We need a motorized treadmill for the home: a folding machine with powered incline, for one walker or runner at a time. Our buyers exercise in a living room or spare bedroom and want the floor back afterwards. One adult must be able to fold the machine and wheel it away, and a raised deck must never fall. The footfall should be soft. A tethered safety key must stop belt and incline as soon as it is pulled. Buyers also expect a display, pulse reading, and places for a tablet and two 74 mm sports bottles. The owner must be able to tighten and steer the running belt without taking covers off.

It stands indoors, on carpet or wood, and gets sweat and dust. It connects through a standard IEC 60320 C13 mains cord and takes a 3.5 mm audio plug. ISO 20957-1 and -6 and IEC 60335-1 apply.

We make home fitness and garden equipment. Sheet and tube work, machining, painting and assembly are in house. Regular suppliers cover castings, plastics, rubber, extrusions, wood panels, textiles, electronics and catalogue drives.

| Need | Target or limit |
|---|---|
| Yearly volume | 20,000 |
| User | up to 125 kg, running on the belt, standing on the side rails, or with full weight on either handrail |
| Top belt speed | at least 14 km/h |
| Running surface | at least 1,100 x 380 mm |
| Powered incline | from 5 % or less to 10 % or more |
| Floor space in use | at most 1,900 x 850 mm |
| Floor length folded | at most 1,000 mm |
| Force to start the lift | at most 160 N |
| Mass | at most 75 kg |
| Supply | 230 V earthed socket, 10 A |
| Life | 3 hours a week for ten years |
| Factory cost | about 300 euros |

---

**What a footfall asks of the deck**

A 125 kg user weighs 1,230 N. A running foot lands with about 2.5 times that, so I design the deck for 3,075 N, repeated some 15 million times in ten years (1,560 hours at 160 steps a minute). The handrails must take 1,230 N each, and I allow 500 N sideways on one and a 300 N pull on a pulse bar.

The deck is a welded ladder of steel tube, with wheels under its rear end. Whatever carries its front stands on the base's pivots, 1,516 mm ahead of the wheels. With the foot centred at mid-span each side tube sees 1,537 N x 1,516 mm / 4 = 583 N·m. A 25 x 50 x 2.5 tube has a section modulus of 4.06 cm³, which gives 143 MPa. Yield is no worry in S355, but the welds are, and I come back to them.

The belt slides on an 18 mm faced MDF board, 1,235 x 600 mm. Screwed down hard it would be simple and harsh, so it lies on eight rubber cushions, and its screws slide in their tabs as it sinks. The cushion rows are 500 mm apart and the cushions 380 mm apart along the deck. A 380 mm strip of bare board under a 100 mm wide foot would see about 17 MPa, and MDF breaks at some 20. Two 60 x 20 x 3 steel tubes therefore cross its underside where the runner lands. They stand 8 mm above the belt's return run, so they can't be deeper. A very hard footfall could still press one onto that belt and brake it under the runner, so four more cushion tabs, welded to the side tubes 5 mm under the ends of the support tubes, halt their ends. That leaves 3 mm, but a whole footfall bends a support tube by 1.4 and today's side tubes by about 4 between the rollers, so a support tube can still reach the belt by some 2 mm. The stops must be set anew with the stronger side tubes.

**Rising, and standing up for storage**

I could tilt the whole machine, uprights included. From 5 to 10 % that is 2.8 degrees, which moves handrails at 1 m height by 50 mm, and the actuator would lift the console too. Instead the base stands still, and a small frame swings in it. Its arms pivot at the front of the base and carry the deck's hinges 320 mm further back. An actuator between this frame and a post on the deck opens the angle between them. The hinges climb 320 x sin 16.9° = 93 mm and the rear wheels roll forward.

The actuator's foot is 75 mm behind the base pivot. Balancing frame and deck gives a thrust of load times its distance from the rear wheels, divided by about 1,160 mm. A footfall 925 mm ahead of the wheels needs 2,450 N, one at the hood's edge, 1,220 mm ahead, 3,230 N, and the deck's own weight adds a few hundred. A self-locking 4,000 N actuator with 90 mm stroke covers that.

For storage, uprights that fold flat onto the deck would leave the machine about 1.7 m long. So the deck goes up. With the actuator closed, deck and swinging frame turn as one about the same base pivots, through 65 degrees. The rear end then lies about 0.71 m behind the pivot and the hood 0.18 m ahead of it.

A 1,000 N gas strut helps. Its lever is 89 mm with the deck down, worth 1,000 x 89 / 1,570 = 57 N at the rear end. I estimate 152 N left to lift, so without the strut it would be about 209 N, over the limit. The lever grows to 215 mm as the deck rises. At full length a sprung sleeve on the strut tips under the barrel's end and locks it, and the strut damps the way down.

**Turning the belt from a wall socket**

At 14 km/h a 125 kg user on a waxed board, with a friction of about 0.2, takes 1,230 x 0.2 x 3.9 = 960 W. A motor in line with the 46 mm roller would have to give that at 1,560 rpm, or 5.9 N·m. A 1,100 W motor at 4,800 rpm needs only 2.2 N·m and is much smaller. A six-rib PJ belt from a 32 mm to an 85 mm pulley reduces its speed 2.66 times. The cost aim decides the type: a 180 V permanent-magnet DC motor runs from rectified mains through a chopper, with no transformer or three-phase inverter.

The coils of all three relays, one for the drive and two for the incline, hang on a reed switch under the magnetic safety key. Pulling the key drops them together.

Both rollers turn on 6004 bearings round fixed axles. Two M8 bolts pull the ends of the rear axle back, and their heads are reached through holes in the rear caps. A belt that stretches 1 % needs 14 mm of travel, and there are 16.

**Making 20,000**

Cost also decides the frame: sawn tube, stock but for the two stubs under the handrails, and pressed brackets, welded and powder coated. One pressed fork serves in six places and one clevis in four, so each die is shared by 120,000 and 80,000 pieces a year. Presswork asks for one thickness, a bend radius of one thickness, and holes clear of the bends.

Covers, caps, wheels and pulley are injection moulded, with even walls and draft. Covers are ABS, in a flame-retardant grade round the motor. The foot rails keep one section for 1,158 mm, so they are extruded PVC that slides over acetal buttons on the board. Feet and cushions are moulded rubber. Motor, actuator, strut, belts, bearings, display, switches and screws are bought.

Assembly starts with the base, the swinging frame hung in it, and the uprights. The deck frame arrives with its circuit boards, motor and side covers fitted and is lowered in, then strut and actuator are bolted up. The endless running belt goes round the board before that is screwed down. Rollers, drive belt, rails, rear caps and hood follow, then the base covers, and the console last.

**Against the brief**

- **User:** to be tested. The side tubes see 143 MPa. A handrail loaded at its end puts 650 N·m on the upright's foot, 97 MPa at the bolt hole. A support tube that takes three quarters of a footfall sees 98 MPa, and the whole of it would give 130, against the 235 of its steel. A 40 x 20 x 1.5 tube would reach that 235 at three quarters, and S355 would cure the yield but not 15 million such strides. The support tubes have no welds, and their holes lie at the ends, where they hardly bend. Standing on a side rail isn't shown yet: the board's edge between two cushions and the rail's 2 mm PVC webs must be worked out for 1,230 N, then loaded with it.
- **Speed:** met by the gearing, 4,800 / 2.66 rpm on a 47.6 mm effective diameter is 16.2 km/h. Missed with a 125 kg runner, who takes 960 W at 14 km/h, before losses. The motor then turns at about 4,140 rpm, where its rated torque gives only some 950 W. It must be a stronger one, sized when the losses are measured, at a price in cost and current.
- **Running surface:** met, 1,213 mm of board-backed belt, 430 mm wide and 410 between the rear caps' guards.
- **Incline:** met, 4.0 to 11.8 %.
- **Floor space:** met, 1,687 x 762 mm in use and about 890 mm long folded.
- **Lifting force:** to be tested; 152 N is an estimate. Less than 2 kg more in the side tubes would use up the 8 N to spare, so the strut must grow stronger with them.
- **Mass:** missed, 81 kg against 75. The thick side tubes, the support tubes, the motor's choke and the strut's lock account for it, and I won't thin the deck.
- **Supply:** to be tested. 1,300 W / 230 V = 5.7 A, but a rectifier draws its current in peaks, so the 10 A breaker carries more than that. The stronger motor adds to it, and the current must be measured with that one. The C14 inlet takes the C13 cord.
- **Life:** missed on paper. 143 MPa at every stride is no endless life for a weld, and a 125 kg owner who only runs is the case to try. The side tubes need a stronger section, sized for their welds, which adds mass and lifting force.
- **Belt adjustment:** met, with the caps on.
- **Console:** met; the cups are 75 mm wide at their narrowest, and there are a display, pulse grips, a tablet ledge and an audio socket.
- **Soft footfall and wheeling away:** to be tested. The cushions must be hard enough that a heavy runner's ordinary stride doesn't land on the stops under the support tubes. With today's side tubes those stops don't yet keep a support tube off the return belt in a whole footfall. The machine tips onto two wheels behind the base's rear feet, and 81 kg is a lot to tip, so the pull it takes must be worked out from the folded machine's centre of mass.
- **Safety key and raised deck:** missed for now, and to be tested. The key cuts the power at once, but the belt coasts to rest on friction, and if the strut loses its gas, one sprung sleeve holds the folded deck. The drive relay must, as it drops, put a brake resistor across the motor, sized for the stronger motor and tested with a runner, and a second latch that closes by itself must hold the deck.
- **Standards:** missed for now, and to be tested. My doubt is a finger's reach to the running belt: a test finger must show where it gets through, and guards must close those places. A varistor on the relay board takes surges from the mains, and sleeves protect the signal leads where they pass bare holes in the handrails.
- **Sweat, dust and carpet:** not shown. The speaker grille and the motor's air slots are open, so drip and dust tests must show whether the boards need shields. The rear caps hang less than 10 mm above the floor, and their clearance on carpet must be settled over the whole incline.
- **Cost:** not costed. Stock tube, shared pressings, the DC motor and the extruded rails serve it, but the parts list, with the stronger parts in it, must be priced against the 300 euros before release. 

I accept that the hood's screws lie behind the base covers, and that the console is open underneath. The rails fill the room between cap and hood, so they must be sawn to the short side.

The model that follows doesn't have the stronger side tubes, strut and motor, the stops set to those tubes, the brake resistor, the second latch and the guards at the running belt, and we can't release it until all of them are in. Stronger side tubes and a stronger motor will take it further past 75 kg; can you accept that?

design.py (build123d, millimetres) builds the pieces and their assembly, and ends with product, the parts list, where each made piece names the folder of its shop programs. Its other words: bodies: what moves as one, the first standing still; joins: how the copies of a body hold; joints: a tree, each at 0 in the pose drawn; stops: copies that meet at the end of a range; loops: pins that close a linkage; couples: gears, screws, belts and cables; cables: drawn only; order: each copy with the way it comes from, and how far; show: about six seconds of the product at work; bends: pressed aside as the other moves; carries: the load of its use; yearly: how many are made in a year; spec: the ratings, loads, sizes and flows of such a product. Part 1 of 3:

FILE: design.py
"""Folding treadmill with powered incline. x runs from the rear to the front, +y is the runner's left."""
from collections import namedtuple
from math import acos, asin, atan2, cos, degrees, dist, radians, sin, tan

from build123d import *


SIDES = (1, -1)  # left, right
WALL, DRAFT = 2.5, 1  # mouldings
PILOT, CLEAR, ACCESS = 3.3, 4.5, 10  # holes for 4.2 tapping screws: thread, shank, head
M6, M8, M10, SLEEVE_D = 6.6, 8.5, 10.5, 14  # bolt holes; crush sleeves for M10
M8_PITCH, PIN_D = 1.25, 12  # the clevis pins are ISO 7379 shoulder screws
WELD_NUT = {8: (14, 6.5, 10.5), 10: (17, 8, 12.5)}  # DIN 929: across flats, height, pilot

Tube = namedtuple("Tube", "w h wall length holes bevels r ream", defaults=((), (0, 0), 3, None))  # along x; round if h is None
Drill = namedtuple("Drill", "at along d depth tap", defaults=(False,))
Washer = namedtuple("Washer", "bore d t")
Bush = namedtuple("Bush", "bore d length flange t")  # flanged plain bearing, in the sizes of ISO 3547
Channel = namedtuple("Channel", "t width leg leg_holes base_holes")  # a pressed U; leg: its corners (x, height, radius)
LOCK_M8, LOCK_M4, WAVE_M4 = Washer(8.1, 14.8, 2), Washer(4.1, 7.6, 0.9), Washer(4.3, 9, 0.5)  # DIN 127 and DIN 137 spring washers, pressed flat


def rect(x0, x1, y0, y1, r=0):
    return [(x0, y0, r), (x1, y0, r), (x1, y1, r), (x0, y1, r)]


def mirrored(half):
    """The corners of an outline that is symmetric about y = 0."""
    return half + [(x, -y, r) for x, y, r in reversed(half) if y]


def across(x, z, d, width, tap=False):
    return Drill((x, width / 2, z), (0, -1, 0), d, width, tap)


def down(x, d, top, depth, tap=False):
    return Drill((x, 0, top), (0, 0, -1 if top > 0 else 1), d, depth, tap)


def one_wall(x, d, top, access=ACCESS):
    """A screw clamps only the tube's top wall; its head and the tool pass through the bottom wall."""
    return [down(x, d, top, 4), down(x, access, -top, 4)]


def place(frame, x, y, z):
    return (frame * Pos(x, y, z)).position


# Deck. Its sizes are taken along it and square to it; it rises toward the front.
DECK_RISE = 2.3
DECK = Rot(0, -DECK_RISE, 0)
FRAME_Y, FRAME_LOW, FRAME_TOP, FRAME_REAR, FRAME_FRONT = 284.5, 45, 95, 22, 1590
FRAME_W, FRAME_MID = 25, (FRAME_LOW + FRAME_TOP) / 2
FRAME_IN, FRAME_OUT, FRONT_TUBE_X = FRAME_Y - FRAME_W / 2, FRAME_Y + FRAME_W / 2, FRAME_FRONT - FRAME_W / 2
CROSS_X, CROSS_Z = (190, 1000), 63
BOARD_REAR, BOARD_LENGTH, BOARD_WIDTH, BOARD_T, BOARD_TOP = 90, 1235, 600, 18, 131
BOARD_LOW = BOARD_TOP - BOARD_T
CUSHION_X, CUSHION_Y, CUSHION_D, CUSHION_H, TAB_T = range(130, 1300, 380), 250, 30, 23, 3
TAB_LOW = BOARD_LOW - CUSHION_H - TAB_T
STOP_GAP = 5  # four more tabs halt the support tubes' ends 3 mm above the return belt; to be set anew with stiffer side tubes
SUPPORT_X, GUIDE_X, GUIDE_Y, GUIDE_T = (760, 1060), 330, 219, 2
GUIDE_LENGTH, GUIDE_FOOT, GUIDE_LEG, GUIDE_HOLES = 40, 30, 38, [(-10, 19), (10, 19)]
RAIL_REAR, RAIL_LENGTH, RAIL_Y, RAIL_WIDTH, RAIL_H, RAIL_SKIRT, RAIL_WALL = 145, 1158, 264, 90, 10, 27, 2
RIBS, RIB_PITCH, RIB_H = 11, 6, 1.5
WASHER_X, WASHER_D, WASHER_STEM, WASHER_H = (240, 740, 1240), 30, 16, 5
BELT_WIDTH, BELT_T = 430, 1.6
ROLLER_X, ROLLER_D, ROLLER_BORE, ROLLER_LENGTH = (56, 1375), 46, 40, 500
ROLLER_Z = BOARD_TOP - ROLLER_D / 2
BELT_LENGTH, TENSION = 2770, [ROLLER_X[0] + ROLLER_D / 2 - BOARD_REAR, 16]  # the belt is drawn 0.45 % longer, as tensioned; the rear roller's travel from there, to slacken it and to take it up
BEARING_BORE, BEARING_D, BEARING_W, AXLE_D = 20, 42, 12, 22  # 6004 bearings
GROOVE_Y, GROOVE_D, GROOVE_W = ROLLER_LENGTH / 2 + 0.1, 19, 1.3  # for DIN 471 circlips
BRACKET_X, BRACKET_Y, CAP_SCREW_Y = (52, ROLLER_X[1] - 17), 275, 264  # the front axle is drawn hard against its brackets' front legs
PULLEY_D, PULLEY_W, PULLEY_Y, PULLEY_MAGNET_R = 85, 20, 236, 33
PULLEY_BORE = ROLLER_D - 0.1  # pressed onto the tube's knurled end, which is drawn plain
PJ_PITCH, PJ_DEPTH, PJ_RIBS = 2.34, 2.2, 6  # ISO 9982 PJ grooves
MOTOR_X, MOTOR_Z, MOTOR_Y, MOTOR_D, MOTOR_LENGTH, MOTOR_PULLEY_D, FLYWHEEL_D = 1490, 115, 105, 90, 190, 32, 120
MOTOR_BOLTS, DRAW_BOLT_Z = [(x, y) for x in (-22, 22) for y in (-35, 35)], 71
TRAY_X, TRAY_Z, TRAY_T, TRAY_CABLE = 1442.5, 48, 2.5, (1410, -248)  # it also guards the drive from below
TRAY_TOP = TRAY_Z + TRAY_T
ACTUATOR_Y, ACTUATOR_Z, STROKE = -30, 188, 90
CONTROLLER_AT, RELAYS_AT, CONTROLLER_SIZE, CONTROLLER_T, STANDOFF_H = (1487, -154.5), (1487, -230.5), (120, 73), 2, 9.5  # two boards of one size
CONTROLLER_PLUGS = {"bus": (-6, 5), "motor": (-34, 27), "relays": (53, 0)}
VARISTOR_AT = (5, 0)  # on the relay board
RELAY_PLUGS = {"mains": (23, 26), "rectifier": (40, 26), "actuator": (-14, 22), "console": (-24, -30), "sensor": (-40, -30), "position": (0, -31), "drive": (24, -31)}
POWER_X, POWER_Y, POWER_SCREW_Z, POWER_LEADS = -53, (-13, 13), 35.5, (-5.45, 0, 5.45)  # transistor and freewheel diode, TO-247
CONTROLLER_HOLES = [(x, y) for x in (-54, 54) for y in (-30.5, 30.5)]
SINK_X, SINK_Y, SINK_LENGTH, SINK_H, SINK_DEPTH, SINK_T, SINK_FOOT, SINK_SCREWS = 1425, -165, 110, 50, 20, 4, 6, (-40, 40)
CHOKE_AT, CHOKE_SCREWS, CHOKE_FOOT, RECTIFIER_AT, RECTIFIER_H = (1432, -45), (-38, 38), 1.5, (1476, -75), 11
EARTH_AT, BOND_Y, SENSOR_AT = [(1455, -100), (1425, -100)], -200, (1357, 75)
INLET_PLATE_AT, INLET_PLATE_T = (FRAME_FRONT - 4, -195, 118), 2
INLET_X, INLET_SCREWS, SWITCH_X, BREAKER_X = -30, (-20, 20), 16, 44
WHEEL_X, WHEEL_D, WHEEL_W = 75, 44, 20
FORK_EYE, CLEVIS_EYE, HINGE_X = 26, 30, 1272

# Base and incline frame
SIDE_Y, SIDE_W, BASE_REAR, BASE_FRONT, FOOT_H, BASE_H = 350, 30, 1032, 1630, 8, 70
BASE_Z, BASE_TOP, SIDE_IN, SIDE_OUT = FOOT_H + BASE_H / 2, FOOT_H + BASE_H, SIDE_Y - SIDE_W / 2, SIDE_Y + SIDE_W / 2
FOOT_LENGTH, FOOT_W, FOOT_SEAT = 50, 28, 2  # the seat is the rubber under the screw's head
PLATE_GAP = 0.2  # the welding jig sets the plates off, so that the coated upright slides in; its bolts then draw them home
FOOT_X, BASE_CROSS_X, BASE_CROSS_Z, PLATE_T = (1091, 1604), (1425, 1550), 25.5, 3
TRANSPORT_WHEEL = (1016, 29)
HINGE = place(DECK, HINGE_X, 0, FRAME_LOW - CLEVIS_EYE)  # deck on incline frame
PIVOT = Vector(1590, 0, HINGE.Z)  # incline frame on base
ARM_REAR, ARM_FRONT, INCLINE_CROSS_X = HINGE.X - 17, PIVOT.X + 22, 1465
SHAFT_D, SHAFT_LENGTH = 19.94, 68
SLEEVE_IN = SIDE_IN - PLATE_GAP - PLATE_T - SHAFT_LENGTH
PIVOT_BUSH, HINGE_BUSH = Bush(20, 23, 16.5, 30, 1.5), Bush(PIN_D, 14, 12, 20, 1)
STRUT_FOOT = Vector(BASE_CROSS_X[0] - 25 - FORK_EYE, 0, BASE_CROSS_Z)
STRUT_HEAD = place(DECK, CROSS_X[1] + 15 + FORK_EYE, 0, CROSS_Z)
RAM_FOOT = Vector(INCLINE_CROSS_X + 20 + CLEVIS_EYE, ACTUATOR_Y, PIVOT.Z)
RAM_HEAD = place(DECK, FRAME_FRONT - FRAME_W - CLEVIS_EYE, ACTUATOR_Y, ACTUATOR_Z)
FOLD = 65
INCLINE_STEPS = [(30, 5.55), (60, 11.15), (STROKE, 16.86)]  # stroke, and the swing of the arms that keeps the rear wheels on the floor

# Uprights: x runs up the tube and z to the rear
LEAN, UPRIGHT_LENGTH, UPRIGHT_DEPTH = 15.5, 900, 90
UPRIGHT = Pos(1578, 0, BASE_TOP) * Rot(0, -90 - LEAN, 0)
FOOT_BOLTS, COVER_SCREW, HEAD_BOLT_REAR, HEAD_BOLT_SIDE = [(82, 25), (68, -26), (20, -22)], (87, -7), 874, 884

# Handrails and console: x runs up the console's slope and z stands square on it
HANDRAIL_Z, HANDRAIL_REAR, KNEE_X, HANDRAIL_H = 982, 1022, 1400, 60
FOAM_REAR, FOAM_LENGTH, FOAM_W, FOAM_H, POD_X = 1038, 241, 42, 72, 1149
SLOPE = 46
CONSOLE = Pos(KNEE_X, 0, 1065) * Rot(0, -SLOPE, 0)
KNEE = place(CONSOLE.inverse(), KNEE_X, 0, HANDRAIL_Z)
STUB_START, STUB_W, STUB_DEPTH = 750, 26, 86  # telescopes into the upright
STUB_Y, STUB_Z = SIDE_IN + 1.5 + STUB_W / 2, (UPRIGHT_DEPTH - STUB_DEPTH) / 2 - 1.5
STUB_END = (HANDRAIL_Z - HANDRAIL_H / 2 - BASE_TOP + STUB_Z * sin(radians(LEAN))) / cos(radians(LEAN))
BAR_X, BAR_RISE, BAR_D, COLLAR_AT, GRIP_FROM, GRIP_TO, GRIP_D, GRIP_SCREWS = 1335, 16, 25, 22, 58, 194, 36, (95, 165)
COLLAR_D, GRIP_BORE = 48, BAR_D + 0.3  # collar, grip and cap slide over the bar's powder coat
SHELL_WALL, SHELL_RIM, CROWN_R, TOP_Z, POD_Z, POCKET_Z = 3, -95, 3000, -3, 3, -30
STAY_Y, STAY_REAR, BEAM_X = 100, 64, 84
STAY_LOW = POCKET_Z - SHELL_WALL - 20
BEAM_Z = STAY_LOW - 10
PANEL_SCREWS = [(x, s * STAY_Y) for s in SIDES for x in (120, 200)]
SHELL_SCREWS, COVER_BOSS_X, LEAD_HOLE = [(BEAM_X, s * 250) for s in SIDES], (-10, 65), (150, 0)
CUP_X, CUP_Y, CUP_Z, CUP_TILT, CUP_D, CUP_H, CUP_RIBS = 169, 231, -52, 34, 82, 75, 12  # the bore takes a 74 mm sports bottle
SHELF_X, SHELF_FALL, KEY_D, KEY_H, KEY_RECESS = 35, 27, 36, 7, 1.2
SHELF = Pos(SHELF_X, 0, -15) * Rot(0, SHELF_FALL, 0)
PANEL_REAR, PANEL_RIM, FACE_RISE = 68, POCKET_Z + WALL, 12
FACE = Pos(PANEL_REAR, 0, -15) * Rot(0, -FACE_RISE, 0)
DISPLAY_X, DISPLAY_SIZE, LEDGE_X, LEDGE_H, LEDGE_SCREW_Y = 203, (82, 156), 139, 17, 109
GRILLE_PITCH, GRILLE_D, GRILLE_X, GRILLE_ROWS, GRILLE_EAR_ROWS, GRILLE_COLUMNS, GRILLE_EAR = 5.5, 3.2, 13, 7, 5, 41, 6
PCB_X, PCB_SIZE, PCB_POST, PCB_T, TAIL_X = 250, (80, 130), 8, 1.6, LEDGE_X - 12
SPEAKER_AT, SPEAKER_D, AUDIO_X = (30, 76), 28, 338
PCB_HOLES = [(x, y) for x in (-35, 35) for y in (-60, 60)]
PCB_PLUGS = {"controller": (-33, -42), "key": (-33, -22), "keypad": (-33, 0), "left pod": (-33, 22), "right pod": (-33, 34), "left grip": (-33, 46), "right grip": (-20, 57),
             "display": (32, 0), "speakers": (32, -20), "audio": (32, -46)}
CABLE_HOLE, CABLE_IN, CABLE_UP, CABLE_HEAD_X = 20, (1495, 30), 1555, 1362  # the console lead's plugs pass every grommet
SLACK_X, SLACK_Z, SLACK_R = -4, -40, 20  # the loop of leads under the tray: its centre from the grommet, and its radius
SENSOR_TIES = [(1395, -80), (1410, PULLEY_Y)]  # they keep the speed sensor's lead off both belts
LEAD_D, GRIP_LEAD_X, POD_LEAD_X, TIE_X = 12, 130, POD_X + 22, BEAM_X + 7  # holes that the plugs of grips and key pods pass

# Outlines of the covers: corners (x, y, radius)
HOOD_REAR, HOOD_RIM, HOOD_WALL, HOOD_Y, HOOD_ARCH, HOOD_AXIS = RAIL_REAR + RAIL_LENGTH, 78, 3, 315.5, 267, (186, -114)
HOOD_PLAN = mirrored([(0, HOOD_Y, 12), (296, HOOD_Y, 18)])
HOOD_DIP = [(35, 30, 0), (38, 91, 8), (103, 134, 230), (185, 135, 5), (216, 159, 0), (320, 159, 0), (320, 30, 0)]
SKIRT_X, SKIRT_LENGTH, SKIRT_H, SKIRT_DEPTH, SKIRT_WALL = 1431, 306, 49, 15, 2
HOOD_SCREWS, SKIRT_SCREWS = [(-44, 16), (44, 16)], [(-125, -4), (115, -4)]
CAP_Y, CAP_FACE = 266, RAIL_REAR - FRAME_REAR
CAP_TOP, CAP_LEG = rect(-3, 36, -47, 47, 10), [(-103, -44, 12), (20, -44.5, 12), (20, 44, 12), (-103, 43.5, 12)]
CAP_LENGTH, CAP_GUARD, CAP_RIBS = 141, rect(15, 30, -61, -40, 2), (-1, 20)
CAP_BACK = [(-120, -5, 0), (40, -5, 0), (40, 136, 0), (-66, 135, 90), (-120, 101, 0)]
CAP_RIM = [(-160, -40, 0), (90, -40, 0), (90, 0, 0), (-6, 0, 0), (-52, 30, 80), (-160, 52, 0)]
BASE_COVER_RIM, BASE_COVER_DEPTH, BASE_COVER_SCREWS = 328, 53, [(-222, -44), (12, -42)]  # about the pivot
BASE_COVER = [(-362, 23, 10), (-319, -59, 30), (80, -59, 32), (27, 125, 16), (-179, 93, 1200)]
BASE_COVER_DIP = [(-308, 31, 9), (-270, -14, 12), (-17, -3, 26), (-27, 67, 22), (-189, 55, 600)]
PLATE = [(-95, -22, 6), (40, -22, 6), (40, 0, 6), (10, 108, 10), (-45, 108, 15), (-82, 92, 15)]
WHEEL_CAP_W, WHEEL_CAP_RIM = 37, -18
WHEEL_CAP_ROOF = [(-40, -25, 0), (80, -25, 0), (80, 53.5, 0), (4, 53.5, 25), (-40, 4, 0)]
SIDE_COVER_REAR = FOAM_REAR + FOAM_LENGTH + 1
SIDE_COVER_PLAN = [(-230, -30, 26), (-45, -30, 90), (5, -47, 60), (170, -47, 24), (170, 31, 52), (-230, 31, 26)]
KNUCKLE = rect(-18, 22, -58, -18, 19.5)  # hugs the console's corner
SIDE_COVER_ROOF = [(-260, -120, 0), (220, -120, 0), (220, -17, 0), (-42, -9, 200), (-160, 113, 60), (-260, 113, 0)]
SIDE_COVER_RIM = [(-260, -160, 0), (260, -160, 0), (260, -94, 0), (-80, -108, 150), (-260, 90, 0)]
SHELL_PLAN = mirrored([(-45, 0, 1000), (12, 302, 32), (268, 302, 50), (335, 0, 900)])
CUP_POD = [(84, 141, 48), (294, 141, 16), (259, 296, 46), (56, 296, 16)]
CUP_WELL = [(120, 184, 26), (268, 174, 12), (240, 280, 36), (110, 283, 12)]
PANEL_PLAN = mirrored([(PANEL_REAR, 123, 14), (338, 128, 14), (362, 0, 500)])

# Tubes, in stock sections but for the head stub
BASE_TUBE = Tube(SIDE_W, BASE_H, 1.5, BASE_FRONT - BASE_REAR, [
    across(PIVOT.X - BASE_REAR, PIVOT.Z - BASE_Z, SLEEVE_D, SIDE_W), *[down(x - BASE_REAR, PILOT, -BASE_H / 2, 4) for x in FOOT_X],
    *[across(PIVOT.X + x - BASE_REAR, PIVOT.Z + z - BASE_Z, PILOT, SIDE_W) for x, z in BASE_COVER_SCREWS],
    across(CABLE_IN[0] - BASE_REAR, CABLE_IN[1] - BASE_Z, CABLE_HOLE, SIDE_W), down(CABLE_UP - BASE_REAR, CABLE_HOLE, BASE_H / 2, 4)])
BASE_CROSS_TUBE = Tube(50, 25, 1.5, 2 * SIDE_IN, [down(SIDE_IN + s * FRAME_Y, PILOT, 12.5, 4) for s in SIDES])
PIVOT_SLEEVE = Tube(28, None, 3, SHAFT_LENGTH - 2 * PIVOT_BUSH.t - 1, ream=PIVOT_BUSH.d)
HINGE_SLEEVE = Tube(18, None, 2.5, 25, ream=HINGE_BUSH.d)
INCLINE_ARM = Tube(25, 40, 2, ARM_FRONT - ARM_REAR, [across(HINGE.X - ARM_REAR, 0, HINGE_SLEEVE.w, 25), across(PIVOT.X - ARM_REAR, 0, PIVOT_SLEEVE.w, 25)])
INCLINE_CROSS_TUBE = Tube(40, 40, 2, 2 * FRAME_IN)
CRUSH_SLEEVE = Tube(SLEEVE_D, None, 1.5, SIDE_W)
EYE_SLEEVE = Tube(12, None, 1.5, 20.6)  # the fork's bolt clamps it, and the strut's greased eye turns on it
DECK_SIDE_TUBE = Tube(FRAME_W, FRAME_TOP - FRAME_LOW, 2.5, FRAME_FRONT - FRAME_REAR, [
    Drill((x - FRAME_REAR, s * FRAME_W / 2, z - FRAME_MID), (0, -s, 0), 4, 4, True)
    for x, z in [SENSOR_AT, *[(SKIRT_X + u, FRAME_MID + v) for u, v in HOOD_SCREWS + SKIRT_SCREWS]] for s in SIDES], r=4)
DECK_CROSS_TUBE = Tube(30, 30, 1.5, 2 * FRAME_IN)
DECK_FRONT_TUBE = Tube(FRAME_W, FRAME_TOP - FRAME_LOW, 2, 2 * FRAME_IN, [across(FRAME_IN + MOTOR_Y, DRAW_BOLT_Z - FRAME_MID, M8, FRAME_W)])
ACTUATOR_POST = Tube(40, FRAME_W, 3, ACTUATOR_Z + 18 - FRAME_TOP, r=4)  # its side walls stand behind the legs of the clevis
SUPPORT_TUBE = Tube(60, 20, 3, 2 * CUSHION_Y + 30, [hole for x in (15, 2 * CUSHION_Y + 15) for hole in one_wall(x, M6, 10, 16)], r=4)
UPRIGHT_TUBE = Tube(SIDE_W, UPRIGHT_DEPTH, 1.5, UPRIGHT_LENGTH, [
    *[across(x, z, SLEEVE_D, SIDE_W) for x, z in FOOT_BOLTS], across(*COVER_SCREW, PILOT, SIDE_W)], (LEAN, LEAN))
HEAD_STUB = Tube(STUB_W, STUB_DEPTH, 2, STUB_END - STUB_START, [
    down(HEAD_BOLT_REAR - STUB_START, WELD_NUT[10][2], STUB_DEPTH / 2, 5), across(HEAD_BOLT_SIDE - STUB_START, -STUB_Z, WELD_NUT[10][2], STUB_W)], (20, LEAN))  # its slanted end leads it in
PLUG_SCREW_X = HANDRAIL_REAR + 8
HANDRAIL = Tube(SIDE_W, HANDRAIL_H, 2, KNEE_X - HANDRAIL_REAR, [
    down(PLUG_SCREW_X - HANDRAIL_REAR, PILOT, -HANDRAIL_H / 2, 5), down(POD_X - HANDRAIL_REAR, 10, HANDRAIL_H / 2, 6),
    down(POD_X - HANDRAIL_REAR, CLEAR, -HANDRAIL_H / 2, 5), down(POD_LEAD_X - HANDRAIL_REAR, LEAD_D, HANDRAIL_H / 2, 6), across(BAR_X - HANDRAIL_REAR, 0, LEAD_D, SIDE_W),
    down(CABLE_HEAD_X - HANDRAIL_REAR, CABLE_HOLE, -HANDRAIL_H / 2, 6), across(CABLE_HEAD_X - HANDRAIL_REAR, 0, CABLE_HOLE, SIDE_W)], (0, -SLOPE / 2), 8)
CONSOLE_ARM = Tube(SIDE_W, HANDRAIL_H, 2, 205, [hole for x in COVER_BOSS_X for hole in one_wall(x - KNEE.X, CLEAR, HANDRAIL_H / 2)], (SLOPE / 2, 0), 8)
CONSOLE_BEAM = Tube(40, 20, 1.5, 2 * SIDE_IN, [hole for _, y in SHELL_SCREWS for hole in one_wall(SIDE_IN + y, 6, 10, 12)])
CONSOLE_STAY = Tube(20, 20, 1.5, 220, [hole for x, _ in PANEL_SCREWS[:2] for hole in one_wall(x - STAY_REAR, CLEAR, 10)])

PULSE_BAR = Tube(BAR_D, None, 1.5, GRIP_TO + 14, [*[down(x, PILOT, -BAR_D / 2, 4) for x in GRIP_SCREWS], down(GRIP_LEAD_X, LEAD_D, BAR_D / 2, 6)], (BAR_RISE, 0))


def upright_tube(side):
    """Two bolts draw the head stub against the rear wall and the inner wall."""
    return UPRIGHT_TUBE._replace(holes=UPRIGHT_TUBE.holes + [Drill((HEAD_BOLT_REAR, side * (STUB_Y - SIDE_Y), UPRIGHT_DEPTH / 2), (0, 0, -1), M10, 5),
                                                             Drill((HEAD_BOLT_SIDE, -side * SIDE_W / 2, 0), (0, side, 0), M10, 5)])


# Pressed channels. Holes are (x, height or y, diameter); a slot has its length as well
FORK = Channel(3, 27, [(15, 9, 0), (10.5, FORK_EYE + 11, 10), (-10.5, FORK_EYE + 11, 10), (-15, 9, 0)], [(0, FORK_EYE, M8)], [(0, 0, 5)])
CLEVIS = Channel(3, 35, [(15, 9, 0), (15, CLEVIS_EYE + 14, 13), (-15, CLEVIS_EYE + 14, 13), (-15, 9, 0)], [(0, CLEVIS_EYE, PIN_D + 0.1)], [(0, 0, 5)])
ROLLER_BRACKET = Channel(3, 60, [(22, 9, 0), (22, 26, 4), (-22, 26, 4), (-22, 9, 0)],
                         [(FRAME_Y - BRACKET_Y, ROLLER_Z - FRAME_TOP, M8), (CAP_SCREW_Y - BRACKET_Y, ROLLER_Z + 2 - FRAME_TOP, 5.5)], [(-11, 0, 6)])

MOTOR_BRACKET = Channel(4, MOTOR_D + 8, [(55, 12, 0), (55, 80, 8), (-55, 80, 8), (-55, 12, 0)],
                        [(-35, MOTOR_Z - TRAY_TOP, M8), (35, MOTOR_Z - TRAY_TOP, M8), (0, DRAW_BOLT_Z - TRAY_TOP, WELD_NUT[8][2])],
                        [(0, 0, 8)] + [(y, x, WELD_NUT[8][2]) for x, y in MOTOR_BOLTS])
SINK_SCREW_AT, CHOKE_SCREW_AT = [(SINK_X - 12, SINK_Y + y) for y in SINK_SCREWS], [(CHOKE_AT[0], CHOKE_AT[1] + y) for y in CHOKE_SCREWS]
STANDOFF_AT = [(u + x, v + y) for u, v in (CONTROLLER_AT, RELAYS_AT) for x, y in CONTROLLER_HOLES]
TRAY_TAPS = [(y, TRAY_X - x, 4) for x, y in [*CHOKE_SCREW_AT, RECTIFIER_AT]]  # M4
VENT_Y = (8, 22, 36, 174, 188, 202, 216, 230)  # the motor's air leaves through these slots
TRAY_EAR = [(FRAME_IN, 9, 0), (FRAME_IN, 56, 3), (BELT_WIDTH / 2 + 9, 56, 3), (BELT_WIDTH / 2 + 9, 30, 3)]  # keeps fingers from the pulley
TRAY_NOTCH = [(MOTOR_Y + 5.5, 30, 3), (MOTOR_Y + 5.5, 16, 5), (MOTOR_Y - 5.5, 16, 5), (MOTOR_Y - 5.5, 30, 3)]  # for the draw bolt
MOTOR_TRAY = Channel(TRAY_T, 2 * (FRAME_FRONT - FRAME_W - TRAY_X), TRAY_EAR + TRAY_NOTCH + [(-x, z, r) for x, z, r in reversed(TRAY_EAR)], [], [
    *[(MOTOR_Y + y, TRAY_X - MOTOR_X - x, 9, 21) for x, y in MOTOR_BOLTS], (ACTUATOR_Y, TRAY_X - 1515, 36, 56), *[(y, TRAY_X - MOTOR_X, 6, 90) for y in VENT_Y],
    (TRAY_CABLE[1], TRAY_X - TRAY_CABLE[0], CABLE_HOLE), *[(y, TRAY_X - x, 4.2) for x, y in STANDOFF_AT], *[(y, TRAY_X - x, CLEAR) for x, y in SINK_SCREW_AT], *TRAY_TAPS])
TAB_END = FRAME_IN - CUSHION_Y
TAB = Channel(TAB_T, 44, [(TAB_END, 9, 0), (TAB_END, 32, 4), (-TAB_END, 32, 4), (-TAB_END, 9, 0)], [], [(0, 0, M6)])
PLATE_HOLES = [(0, 0, M10)] + [((p := place(UPRIGHT, x, 0, z) - PIVOT).X, p.Z, d) for x, z, d in [(*b, M10) for b in FOOT_BOLTS] + [(*COVER_SCREW, CLEAR)]]
INLET_PLATE = [(-64, FRAME_TOP - INLET_PLATE_AT[2], 1), (64, FRAME_TOP - INLET_PLATE_AT[2], 1), (64, 23, 5), (-64, 23, 5)]
INLET_WINDOWS = [rect(INLET_X - 14, INLET_X + 14, -10.5, 10.5, 1), rect(SWITCH_X - 9.6, SWITCH_X + 9.6, -6.5, 6.5, 1)]
INLET_HOLES = [(BREAKER_X, 0, 10.2)] + [(INLET_X + x, 0, 2.8) for x in INLET_SCREWS]
ON_FLOOR = (Align.CENTER, Align.CENTER, Align.MIN)


# Features that many pieces share
def outline(corners, inset=0):
    area = sum(a[0] * b[1] - a[1] * b[0] for a, b in zip(corners, corners[1:] + corners[:1]))
    with BuildSketch() as sketch:
        Polygon(*[c[:2] for c in corners[::1 if area > 0 else -1]], align=None)
        for x, y, r in corners:
            if r:
                fillet(sketch.vertices().sort_by_distance((x, y, 0))[0], r)
        if inset:
            offset(amount=-inset, kind=Kind.INTERSECTION)
    return sketch.sketch


def drafted(corners, z0, z1, inset=0, draft=DRAFT):
    """An outline drawn from z0 to z1, up or down, narrowing by the draft."""
    with BuildPart() as part:
        extrude(outline(corners, inset / cos(radians(draft))), abs(z1 - z0), taper=draft)
        if z1 < z0:
            mirror(about=Plane.XY, mode=Mode.REPLACE)
    return Pos(0, 0, z0) * part.part


def profile(corners, inset=0, y0=-500, y1=500):
    """A side view (x, z, radius) drawn from y0 to y1."""
    with BuildPart() as part:
        extrude(Plane.XZ.offset(-y0) * outline(corners, inset), y1 - y0, dir=(0, 1, 0))
    return part.part


def pin(x, y, d, z0, z1, draft=DRAFT):
    """A round boss or core pin, d across at z1, widening toward z0."""
    with BuildPart() as part:
        with Locations(Plane((x, y, z0), z_dir=(0, 0, z1 - z0))):
            Cone(d / 2 + abs(z1 - z0) * tan(radians(draft)), d / 2, abs(z1 - z0), align=ON_FLOOR)
    return part.part


def crowned(body, edge, roof=None):
    """A drafted body, cut to its roof, with the edge between walls and roof rounded."""
    with BuildPart() as part:
        add(body)
        if roof:
            add(roof, mode=Mode.INTERSECT)
        top = [e for f in part.faces() if f.normal_at().Z > 0.3 for e in f.edges()]
        fillet([e for e in top if top.count(e) == 1], edge)
    return part.part


def sunk(body, recess, edge, over=0):
    """A body less a recess, whose rim is rounded above the height over."""
    with BuildPart() as part:
        add(body)
        add(recess, mode=Mode.SUBTRACT)
        fillet([e for e in part.edges(Select.NEW) if e.center().Z > over], edge)
    return part.part


def below(z):
    return drafted(rect(-600, 600, -600, 600), z, z - 300)


def turned(corners):
    """A section (radius, z, corner radius) revolved about z."""
    with BuildPart() as part:
        with BuildSketch(Plane.XZ):
            add(outline(corners))
        revolve(axis=Axis.Z)
    return part.part


def rod(start, way, d, length):
    with BuildPart() as part:
        with Locations(Plane(start, z_dir=way)):
            Cylinder(d / 2, length, align=ON_FLOOR)
    return part.part


def sawn(tube):
    with BuildPart() as part:
        with BuildSketch(Plane.YZ.offset(-40)):
            if tube.h:
                RectangleRounded(tube.w, tube.h, tube.r)
                RectangleRounded(tube.w - 2 * tube.wall, tube.h - 2 * tube.wall, tube.r - tube.wall, mode=Mode.SUBTRACT)
            else:
                Circle(tube.w / 2)
                Circle(tube.ream / 2 if tube.ream else tube.w / 2 - tube.wall, mode=Mode.SUBTRACT)
        extrude(amount=tube.length + 80)
        for x, bevel, keep in zip((0, tube.length), tube.bevels, (Keep.TOP, Keep.BOTTOM)):
            split(bisect_by=Plane((x, 0, 0), z_dir=(1, 0, -tan(radians(bevel)))), keep=keep)
        for hole in tube.holes:
            add(rod(hole.at, hole.along, hole.d, hole.depth), mode=Mode.SUBTRACT)
    return part.part


def blank(corners, t, holes, windows=()):
    with BuildPart() as part:
        with BuildSketch():
            add(outline(corners))
            for x, y, d in holes:
                with Locations((x, y)):
                    Circle(d / 2, mode=Mode.SUBTRACT)
            for window in windows:
                add(outline(window), mode=Mode.SUBTRACT)
        extrude(amount=t)
    return part.part


def pressed(u):
    """A channel along x, lying on z = 0, bent at a radius of one thickness."""
    half, end, top = u.width / 2, u.leg[0][0], u.leg[1][1] + 20
    with BuildPart() as part:
        with BuildSketch(Plane.YZ):
            add(outline(rect(-half, half, 0, top, 2 * u.t)))
            add(outline(rect(-half, half, 0, top, 2 * u.t), u.t), mode=Mode.SUBTRACT)
        extrude(amount=end + 1, both=True)
        add(profile([(-end, -1, 0), (end, -1, 0), *u.leg]), mode=Mode.INTERSECT)
        for x, z, d in u.leg_holes:
            add(rod((x, -half, z), (0, 1, 0), d, u.width), mode=Mode.SUBTRACT)
        with BuildSketch():
            for x, y, d, *slot in u.base_holes:
                with Locations((x, y)):
                    SlotOverall(slot[0], d, rotation=90) if slot else Circle(d / 2)
        extrude(amount=u.t, mode=Mode.SUBTRACT)
    return part.part


def shell(form, wall, trims):
    """A cover: its outer form less the same form one wall further in, cut back to its rim."""
    with BuildPart() as part:
        add(form(0))
        add(form(wall), mode=Mode.SUBTRACT)
        for trim in trims:
            add(trim, mode=Mode.SUBTRACT)
    return part.part


def bosses(spots, z, room, pilot=PILOT):
    """Cored screw bosses that hang from a cover's roof down to z."""
    with BuildPart() as part:
        for x, y in spots:
            add(pin(x, y, pilot + 5.2, z + 60, z, 0.5))
            add(pin(x, y, pilot - 0.9, z, z + 60, 0.5), mode=Mode.SUBTRACT)
        add(room, mode=Mode.INTERSECT)
    return part.part


def other_hand(part):
    return part.mirror(Plane.XZ)


# Frames
def make_base_tube(): return sawn(BASE_TUBE)
def make_base_cross_tube(): return sawn(BASE_CROSS_TUBE)
def make_incline_arm(): return sawn(INCLINE_ARM)
def make_incline_cross_tube(): return sawn(INCLINE_CROSS_TUBE)
def make_pivot_sleeve(): return sawn(PIVOT_SLEEVE)
def make_hinge_sleeve(): return sawn(HINGE_SLEEVE)
def make_crush_sleeve(): return sawn(CRUSH_SLEEVE)
def make_eye_sleeve(): return sawn(EYE_SLEEVE)
def make_deck_side_tube(): return sawn(DECK_SIDE_TUBE)
def make_deck_cross_tube(): return sawn(DECK_CROSS_TUBE)
def make_deck_front_tube(): return sawn(DECK_FRONT_TUBE)
def make_actuator_post(): return sawn(ACTUATOR_POST)
def make_support_tube(): return sawn(SUPPORT_TUBE)
def make_left_upright(): return sawn(upright_tube(1))
def make_right_upright(): return sawn(upright_tube(-1))
def make_head_stub(): return sawn(HEAD_STUB)
def make_handrail(): return sawn(HANDRAIL)
def make_console_arm(): return sawn(CONSOLE_ARM)
def make_console_beam(): return sawn(CONSOLE_BEAM)
def make_console_stay(): return sawn(CONSOLE_STAY)
def make_pulse_bar(): return sawn(PULSE_BAR)
def make_fork(): return pressed(FORK)
def make_clevis(): return pressed(CLEVIS)
def make_roller_bracket(): return pressed(ROLLER_BRACKET)
def make_motor_bracket(): return pressed(MOTOR_BRACKET)
def make_motor_tray(): return pressed(MOTOR_TRAY)
def make_upright_plate(): return blank(PLATE, PLATE_T, PLATE_HOLES)
def make_cushion_tab(): return pressed(TAB)
def make_inlet_plate(): return blank(INLET_PLATE, INLET_PLATE_T, INLET_HOLES, INLET_WINDOWS)


def make_belt_guide():
    with BuildPart() as part:
        with BuildSketch(Plane.YZ):
            add(outline([(0, 0, 2 * GUIDE_T), (GUIDE_FOOT, 0, 0), (GUIDE_FOOT, GUIDE_T, 0), (GUIDE_T, GUIDE_T, GUIDE_T), (GUIDE_T, GUIDE_LEG, 0), (0, GUIDE_LEG, 0)]))
        extrude(amount=GUIDE_LENGTH / 2, both=True)
        fillet(part.edges().filter_by(Axis.Z).group_by(Axis.Y)[-1] + part.edges().filter_by(Axis.Y).group_by(Axis.Z)[-1], 4)
        with Locations(*GUIDE_HOLES):
            Hole(CLEAR / 2)
    return part.part


def make_pivot_shaft():
    with BuildPart() as part:
        Cylinder(SHAFT_D / 2, SHAFT_LENGTH, align=ON_FLOOR)
        chamfer(part.edges().filter_by(GeomType.CIRCLE).sort_by(Axis.Z)[-1], 0.5)
        Hole(M10 / 2)
    return part.part


def make_foot():
    with BuildPart() as part:
        add(crowned(drafted(rect(-FOOT_LENGTH / 2, FOOT_LENGTH / 2, -FOOT_W / 2, FOOT_W / 2, 6), 0, FOOT_H, draft=3), 1.5))
        add(pin(0, 0, 9.5, FOOT_H + 1, FOOT_SEAT), mode=Mode.SUBTRACT)
        Hole(CLEAR / 2)
    return part.part


def make_wheel():
    r, w = WHEEL_D / 2, WHEEL_W / 2
    with BuildPart() as part:
        add(turned(mirrored([(r, 0, 0), (r - 0.2, w, 1.5), (r - 3, w, 0), (r - 3.2, 1.5, 0.8), (7.3, 1.5, 1), (7, w, 0), (4.25, w, 0), (4.12, 0, 0)])))
    return part.part


# Deck
CUSHION_AT, SUPPORT_AT = [(x, s * CUSHION_Y) for s in SIDES for x in CUSHION_X], [(x, s * CUSHION_Y) for x in SUPPORT_X for s in SIDES]
BOARD_BOLTS = CUSHION_AT + SUPPORT_AT
WASHER_AT = [(x, s * RAIL_Y) for s in SIDES for x in WASHER_X]
GUIDE_SCREW_AT = [(GUIDE_X + x, s * (GUIDE_Y + y)) for s in SIDES for x, y in GUIDE_HOLES]
BOARD_SINK, BOARD_PILOT = 13.5, 2.8


def make_running_board():
    with BuildPart() as part:
        with Locations((0, 0, -BOARD_T)):
            Box(BOARD_LENGTH, BOARD_WIDTH, BOARD_T, align=(Align.MIN, Align.CENTER, Align.MIN))
        with Locations(*[(x - BOARD_REAR, y) for x, y in BOARD_BOLTS]):
            CounterSinkHole(M6 / 2, BOARD_SINK / 2, counter_sink_angle=90)
        with Locations(*[(x - BOARD_REAR, y) for x, y in WASHER_AT + GUIDE_SCREW_AT]):
            Hole(BOARD_PILOT / 2)
    return part.part


def make_cushion():
    with BuildPart() as part:
        add(pin(0, 0, CUSHION_D - 1, 0, CUSHION_H))
        Hole(M6 / 2)
    return part.part


def rail_section():
    """The outer edge is at +x; the slot in the middle slides over the washers."""
    half, top, t, slot, lip = RAIL_WIDTH / 2, RAIL_H - RIB_H, RAIL_WALL, WASHER_D / 2 + 0.4, WASHER_STEM / 2 + 0.4
    with BuildSketch() as sketch:
        add(outline([(-half, 0, 0), (-half + t, 0, 0), (-half + t, top - t, 3), (half - t, top - t, 6), (half - t, t - RAIL_SKIRT, 1), (half - 7, t - RAIL_SKIRT, 0),
                     (half - 7, -RAIL_SKIRT, 0), (half, -RAIL_SKIRT, 3), (half, top, 8), (-half, top, 5)]))
        for s in SIDES:
            add(outline([(s * x, y, 0) for x, y in [(lip, 0), (slot + t, 0), (slot + t, top), (slot, top), (slot, t), (lip, t)]]))
        add(outline(rect(30, 30 + t, 0, top)))
        with Locations((-1, top + RIB_H / 2)), GridLocations(RIB_PITCH, 0, RIBS, 1):
            Rectangle(RIB_PITCH / 2, RIB_H)
    return sketch.sketch


def make_foot_rail():
    with BuildPart() as part:
        with BuildSketch(Plane.YZ):
            add(rail_section())
        extrude(amount=RAIL_LENGTH / 2, both=True)
    return part.part


def make_rail_washer():
    stem, neck = WASHER_STEM / 2, RAIL_WALL + 0.3
    with BuildPart() as part:
        add(turned([(2.2, 0, 0), (stem - 0.1, 0, 0), (stem, neck, 0), (WASHER_D / 2, neck, 0), (WASHER_D / 2 - 0.1, WASHER_H - 0.6, 0.5), (4, WASHER_H - 0.6, 0), (2.2, WASHER_H - 2.4, 0)]))
    return part.part


SEAT_D, JOURNAL_D, AXLE_LENGTH = BEARING_D - 0.03, BEARING_BORE - 0.01, 2 * FRAME_OUT  # the turning ring is tight, the standing ring slides on


LEAD_IN, LEAD_LENGTH = 0.5, 1.5  # chamfers that start the bearings and the pulley square
PULLEY_STOP, PULLEY_LIP_D = ROLLER_LENGTH / 2 - PULLEY_Y, 38  # the hub's lip meets the end of the tube


def make_roller_tube():
    r, seat, end = ROLLER_D / 2, SEAT_D / 2, ROLLER_LENGTH / 2
    return turned(mirrored([(r, end - LEAD_LENGTH, 0), (r - LEAD_IN, end, 0), (seat + LEAD_IN, end, 0), (seat, end - LEAD_LENGTH, 0), (seat, end - BEARING_W, 0), (ROLLER_BORE / 2, end - BEARING_W, 0)]))

def make_roller_axle():
    with BuildPart() as part:
        Cylinder(AXLE_D / 2, ROLLER_LENGTH - 2 * BEARING_W)
        Cylinder(JOURNAL_D / 2, AXLE_LENGTH)
        chamfer(part.edges().filter_by(GeomType.CIRCLE).sort_by(Axis.Z)[::5], 1)
        for s in SIDES:
            add(rod((-AXLE_D, 0, s * FRAME_Y), (1, 0, 0), 8, 2 * AXLE_D), mode=Mode.SUBTRACT)  # M8
            add(at(0, 0, s * GROOVE_Y, (0, 0, s)) * ring(GROOVE_D, AXLE_D, GROOVE_W), mode=Mode.SUBTRACT)
    return part.part


def make_pulley(stock=0):
    """stock: what the mould leaves in the bore."""
    r, w, bore, lean = PULLEY_D / 2, PULLEY_W / 2, PULLEY_BORE / 2, 0.3
    flank = PJ_DEPTH * tan(radians(20)) + 0.15
    grooves = [p for k in range(PJ_RIBS) for z in [(k - (PJ_RIBS - 1) / 2) * PJ_PITCH]
               for p in [(r, z - flank, 0), (r - PJ_DEPTH, z - 0.15, 0), (r - PJ_DEPTH, z + 0.15, 0), (r, z + flank, 0)]]
    mouth = [(bore - stock, -w, 0)] if stock else [(bore, LEAD_LENGTH - w, 0), (bore + LEAD_IN, -w, 0)]
    hub = [(bore + 2.6, w, 0), (bore + 2.4, PULLEY_STOP + 2, 0), (PULLEY_LIP_D / 2, PULLEY_STOP + 2, 0), (PULLEY_LIP_D / 2, PULLEY_STOP - stock, 0), (bore - 1.7 * stock, PULLEY_STOP - stock, 0)]
    with BuildPart() as part:
        add(turned([*mouth, (bore + 3, -w, 0), (bore + 3 + lean, w - 3.5, 1), (r - 4.2 - lean, w - 3.5, 1), (r - 4.2, -w, 0), (r, -w, 0), *grooves, (r, w, 0), *hub]))
        for k in range(6):
            add(Rot(0, 0, 30 + 60 * k) * drafted(rect(bore + 1, r - 3, -1.2, 1.2), w - 3, 2 - w, draft=0.5))
        add(pin(PULLEY_MAGNET_R, 0, 9, w - 3, w - 5))
        with Locations((PULLEY_MAGNET_R, 0, w)):
            Hole(3.05, 3)
    return part.part

def sink_section():
    with BuildSketch() as sketch:
        add(outline([(0, 0, 0), (0, SINK_H, 0), (SINK_T, SINK_H, 0), (SINK_T, SINK_FOOT, 0), (SINK_DEPTH, SINK_FOOT, 0), (SINK_DEPTH, 0, 0)]))
        for z in range(SINK_H, 20, -9):
            add(outline(rect(SINK_T, SINK_DEPTH, z - 2, z)))
    return sketch.sketch


SINK_HOLES = [Drill((y, 12, 0), (0, 0, 1), 4, SINK_FOOT, True) for y in SINK_SCREWS] + [Drill((CONTROLLER_AT[1] + y - SINK_Y, 0, POWER_SCREW_Z), (0, 1, 0), 3, SINK_T, True) for y in POWER_Y]


def make_heat_sink():
    with BuildPart() as part:
        with BuildSketch(Plane.YZ):
            add(sink_section())
        extrude(amount=SINK_LENGTH / 2, both=True)
        for hole in SINK_HOLES:
            add(rod(hole.at, hole.along, hole.d, hole.depth), mode=Mode.SUBTRACT)
    return part.part


def make_controller():
    x, y = CONTROLLER_SIZE
    return blank(rect(-x / 2, x / 2, -y / 2, y / 2), CONTROLLER_T, [(*p, 3.2) for p in CONTROLLER_HOLES] + [(POWER_X, y + lead, 1.5) for y in POWER_Y for lead in POWER_LEADS])


def make_relay_board():
    x, y = CONTROLLER_SIZE
    return blank(rect(-x / 2, x / 2, -y / 2, y / 2), CONTROLLER_T, [(*p, 3.2) for p in CONTROLLER_HOLES])


def make_console_board():
    x, y = PCB_SIZE
    return blank(rect(-x / 2, x / 2, -y / 2, y / 2), PCB_T, [(*p, 3.2) for p in PCB_HOLES])


# Covers. Each is drawn with z along the pull of its mould
def hood_form(inset):
    with BuildPart() as dip:
        add(drafted(rect(-40, 260, -227, 227), 170, 40, -inset, 4))
        add(profile(HOOD_DIP, inset), mode=Mode.SUBTRACT)
    arch = crowned(drafted(HOOD_PLAN, 0, 170, inset), 7 - inset, rod((HOOD_AXIS[0], -400, HOOD_AXIS[1]), (0, 1, 0), 2 * (HOOD_ARCH - inset), 800))
    return sunk(arch, dip.part, 6 - inset, 45)


def hood_trims():
    """Openings for board and belt, the side covers and the inlet."""
    y = INLET_PLATE_AT[1]
    return [drafted(rect(-60, 60, -303, 303), -1, BOARD_TOP + 5 - HOOD_RIM), drafted(rect(-60, 13, -400, 400), -1, 20), drafted(rect(270, 360, y - 60, y + 60), -1, 60)]


HOOD_HOLES = [Drill((SKIRT_X + x - HOOD_REAR, s * (HOOD_Y - 4), FRAME_MID + z - HOOD_RIM), (0, s, 0), CLEAR, 8) for s in SIDES for x, z in HOOD_SCREWS]


def make_hood():
    with BuildPart() as part:
        add(shell(hood_form, HOOD_WALL, hood_trims()))
        for hole in HOOD_HOLES:
            add(rod(hole.at, hole.along, hole.d, hole.depth), mode=Mode.SUBTRACT)
    return part.part


def motor_cover_form(inset):
    return crowned(drafted(rect(-SKIRT_LENGTH / 2, SKIRT_LENGTH / 2, -SKIRT_H / 2, SKIRT_H / 2, 6), 0, SKIRT_DEPTH - inset, inset), 3.5 - inset)


def make_right_motor_cover():
    with BuildPart() as part:
        add(shell(motor_cover_form, SKIRT_WALL, []))
        for x, y in HOOD_SCREWS + SKIRT_SCREWS:
            add(pin(x, y, 8, SKIRT_DEPTH - 1, 0))
            add(pin(x, y, CLEAR, 0, SKIRT_DEPTH, 0.5), mode=Mode.SUBTRACT)
    return part.part


def make_left_motor_cover(): return other_hand(make_right_motor_cover())


def rear_cap_form(inset):
    """x is up and z to the rear. A scoop reaches in to the roller bracket."""
    with BuildPart() as part:
        add(crowned(drafted(CAP_TOP, 0, CAP_LENGTH - inset, inset), 6 - inset))
        add(crowned(drafted(CAP_LEG, 0, 150, inset), 8 - inset, profile(CAP_BACK, inset)))
        add(drafted(rect(-12, 12, -11, 30, 9), 150, CAP_FACE + WALL - inset, -inset, 2), mode=Mode.SUBTRACT)
    return part.part


def rear_cap_trims():
    """The rim, and the openings for roller and wheel."""
    wheel = FRAME_Y - CAP_Y
    return [profile(CAP_RIM), profile([(-29, -1, 0), (27, -1, 0), (25, 131, 24), (-27, 131, 24)], 0, -100, -33), drafted(rect(-160, -92, wheel - 16, wheel + 16), -1, 92)]


def make_left_rear_cap():
    with BuildPart() as guard:  # lies over the belt's edge
        add(drafted(CAP_GUARD, 0, 105))
        add([rear_cap_form(1), *rear_cap_trims()], mode=Mode.SUBTRACT)
    bracket, board, edge = FRAME_TOP + ROLLER_BRACKET.leg[1][1] - ROLLER_Z, BOARD_TOP - ROLLER_Z, RAIL_REAR - BOARD_REAR + 3
    with BuildPart() as ribs:  # they stand on the roller bracket and reach over the board, so that the cap bears a foot
        for y in CAP_RIBS:
            add(drafted(rect(bracket - 0.15, 36, y - 1.45, y + 1.45), CAP_LENGTH - 2, 30, draft=0.5))
        add(rear_cap_form(1), mode=Mode.INTERSECT)
        add(profile([(0, 0, 0), (board + 0.9, 0, 0), (board + 0.2, edge, 0), (0, edge, 0)]), mode=Mode.SUBTRACT)
    with BuildPart() as part:
        add([shell(rear_cap_form, WALL, rear_cap_trims()), guard.part, ribs.part])
        for x, y, d in [(0, FRAME_Y, 14), (2, CAP_SCREW_Y, 5.5)]:
            add(rod((x, y - CAP_Y, CAP_FACE - 1), (0, 0, 1), d, WALL + 2), mode=Mode.SUBTRACT)
    return part.part


def make_right_rear_cap(): return other_hand(make_left_rear_cap())


BASE_COVER_BOSSES = [(*p, SIDE_OUT - BASE_COVER_RIM) for p in BASE_COVER_SCREWS] + [(*PLATE_HOLES[-1][:2], SIDE_OUT + PLATE_GAP + PLATE_T - BASE_COVER_RIM)]


def base_cover_form(inset):
    with BuildPart() as part:
        add(sunk(crowned(drafted(BASE_COVER, 0, BASE_COVER_DEPTH - inset, inset), 7 - inset),
                 drafted(BASE_COVER_DIP, BASE_COVER_DEPTH + 1, BASE_COVER_DEPTH - 10 - inset, -inset, 25), 5 - inset))
        for x, y, z in BASE_COVER_BOSSES:
            add(pin(x, y, 9 + 2 * inset, BASE_COVER_DEPTH + 1, z + WALL - inset), mode=Mode.SUBTRACT)
    return part.part


def base_cover_trims():
    """Openings for the base tube and the upright."""
    z, half = SIDE_OUT - BASE_COVER_RIM, UPRIGHT_DEPTH / 2 + 1.5
    notch = [((p := place(UPRIGHT, x, 0, depth) - PIVOT).X, p.Z, 0) for x, depth in [(70, -half), (220, -half), (220, half), (70, half)]]
    return [drafted(rect(-450, BASE_FRONT + 3 - PIVOT.X, -120, BASE_TOP + 2 - PIVOT.Z), -1, z), drafted(notch, -1, z + 0.5)]


def make_right_base_cover():
    with BuildPart() as part:
        add(shell(base_cover_form, WALL, base_cover_trims()))
        with Locations(*[p[:2] for p in BASE_COVER_BOSSES]):
            Hole(CLEAR / 2)
        add(drafted(rect(-30, 60, 54, 55.5), BASE_COVER_DEPTH + 0.1, BASE_COVER_DEPTH - 0.7, draft=10), mode=Mode.SUBTRACT)  # seam
    return part.part


def make_left_base_cover(): return other_hand(make_right_base_cover())


def wheel_cap_form(inset):
    return crowned(drafted(rect(-27, 70, -WHEEL_CAP_W / 2, WHEEL_CAP_W / 2, 6), WHEEL_CAP_RIM, 60, inset), 3.5 - inset, profile(WHEEL_CAP_ROOF, inset))


def wheel_cap_trims():
    """The openings for base tube and wheel; the heel is cut back inside the tread, to clear the floor when the machine is tipped."""
    return [profile([(41, -30, 0), (120, -30, 0), (120, 100, 0), (54, 100, 0)]), drafted(rect(-70, -15, -11.5, 11.5), -19, 10), profile([(4, -30, 0), (-36, 14, 0), (-60, 14, 0), (-60, -30, 0)])]


WHEEL_CAP_HOLES = [Drill((0, s * 14, 0), (0, s, 0), M8, 6) for s in SIDES]


def make_wheel_cap():
    with BuildPart() as ribs:  # they bear on the fork
        for x in (-5.4, 5.4):
            for s in SIDES:
                add(drafted(rect(x - 1.1, x + 1.1, s * 13.2, s * 20), 52, -8, draft=0.5))
        add(wheel_cap_form(1), mode=Mode.INTERSECT)
    with BuildPart() as part:
        add(shell(wheel_cap_form, 2, wheel_cap_trims()))
        add(ribs.part)
        for hole in WHEEL_CAP_HOLES:
            add(rod(hole.at, hole.along, hole.d, hole.depth), mode=Mode.SUBTRACT)
    return part.part


# Handrails
def make_handrail_foam():
    pod = POD_X - FOAM_REAR
    with BuildPart() as part:
        with BuildSketch(Plane.YZ):
            SlotOverall(FOAM_H, FOAM_W, rotation=90)
            RectangleRounded(HANDRAIL.w, HANDRAIL.h, HANDRAIL.r, mode=Mode.SUBTRACT)
        extrude(amount=FOAM_LENGTH)
        with BuildSketch(Plane((pod, 0, HANDRAIL_H / 2 - 1))):
            Ellipse(38, 14)
        extrude(amount=10, mode=Mode.SUBTRACT)
        add(rod((pod, 0, 0), (0, 0, -1), 10, FOAM_H), mode=Mode.SUBTRACT)
    return part.part


def handrail_plug_form(inset):
    """x is up and z to the rear."""
    return crowned(drafted(rect(-FOAM_H / 2, FOAM_H / 2, -FOAM_W / 2, FOAM_W / 2, 20.5), 0, 55, inset), 4 - inset, profile([(-50, -5, 0), (50, -5, 0), (50, 22, 0), (-50, 47, 0)], inset))


PLUG_HOLE = Drill((-HANDRAIL_H / 2 - 1, 0, FOAM_REAR - PLUG_SCREW_X), (-1, 0, 0), CLEAR, 8)


def make_handrail_plug():
    with BuildPart() as ribs:  # they bear on the tube
        for s in SIDES:
            for y in (-4, 4):
                add(drafted(rect(s * (HANDRAIL_H / 2 - 0.2), s * 40, y - 1.1, y + 1.1), 46, 1, draft=0.5))
            for x in (-10, 10):
                add(drafted(rect(x - 1.1, x + 1.1, s * (SIDE_W / 2 - 0.2), s * 25), 46, 1, draft=0.5))
        add(handrail_plug_form(1), mode=Mode.INTERSECT)
    with BuildPart() as part:
        add(shell(handrail_plug_form, WALL, []))
        add(ribs.part)
        add(rod(*PLUG_HOLE[:4]), mode=Mode.SUBTRACT)
    return part.part


def make_grip_collar():
    r, bore = COLLAR_D / 2, GRIP_BORE / 2
    with BuildPart() as part:
        add(turned([(bore + 0.11, 0, 0), (bore + 2.5, 0, 0), (bore + 2.6, 4, 0), (r - 2.6, 4, 0), (r - 2.5, 0, 0), (r, 0, 0), (r - 0.2, 6.5, 3), (bore + 2.5, 6.5, 1),
                    (bore + 2.3, 12, 1), (bore, 12, 0)]))
    return part.part


def make_grip_cap():
    r, bore = GRIP_D / 2 + 1, GRIP_BORE / 2
    with BuildPart() as part:
        add(turned([(0, 15.5, 0), (bore, 15, 0), (bore + 0.11, 3, 0), (bore + 1.8, 3, 0), (bore + 2, 14, 0), (r - 2.3, 14, 0), (r - 2, 0, 0), (r, 0, 0), (r - 0.4, 16.5, 2.5), (0, 18, 0)]))
    return part.part


def side_cover_form(inset):
    rear = Plane(CONSOLE.inverse() * Location(Plane.YZ.offset(SIDE_COVER_REAR + inset)))
    with BuildPart() as part:
        add(crowned(drafted(SIDE_COVER_PLAN, -110, 200, inset), 18 - inset, profile(SIDE_COVER_ROOF, inset)))
        add(crowned(drafted(KNUCKLE, -110, -3 - inset, inset), 12 - inset))
        split(bisect_by=rear)
    return part.part


def side_cover_trims():
    """The rim, and the openings for handrail, pulse bar and console beam."""
    upright = CONSOLE.inverse() * Pos(0, 0, HANDRAIL_Z)
    bar = place(upright, BAR_X, 0, 4)
    return [profile(SIDE_COVER_RIM), upright * drafted(rect(SIDE_COVER_REAR - 150, SIDE_COVER_REAR + 6, -17.5, 17.5), -60, HANDRAIL_H / 2 + 0.5),
            profile([(bar.X - 16, -120, 0), (bar.X + 16, -120, 0), (bar.X + 14, bar.Z + 15, 13), (bar.X - 14, bar.Z + 15, 13)], 0, -100, -20),
            drafted(rect(BEAM_X - 24, BEAM_X + 24, -100, -30), -120, STAY_LOW + 2)]
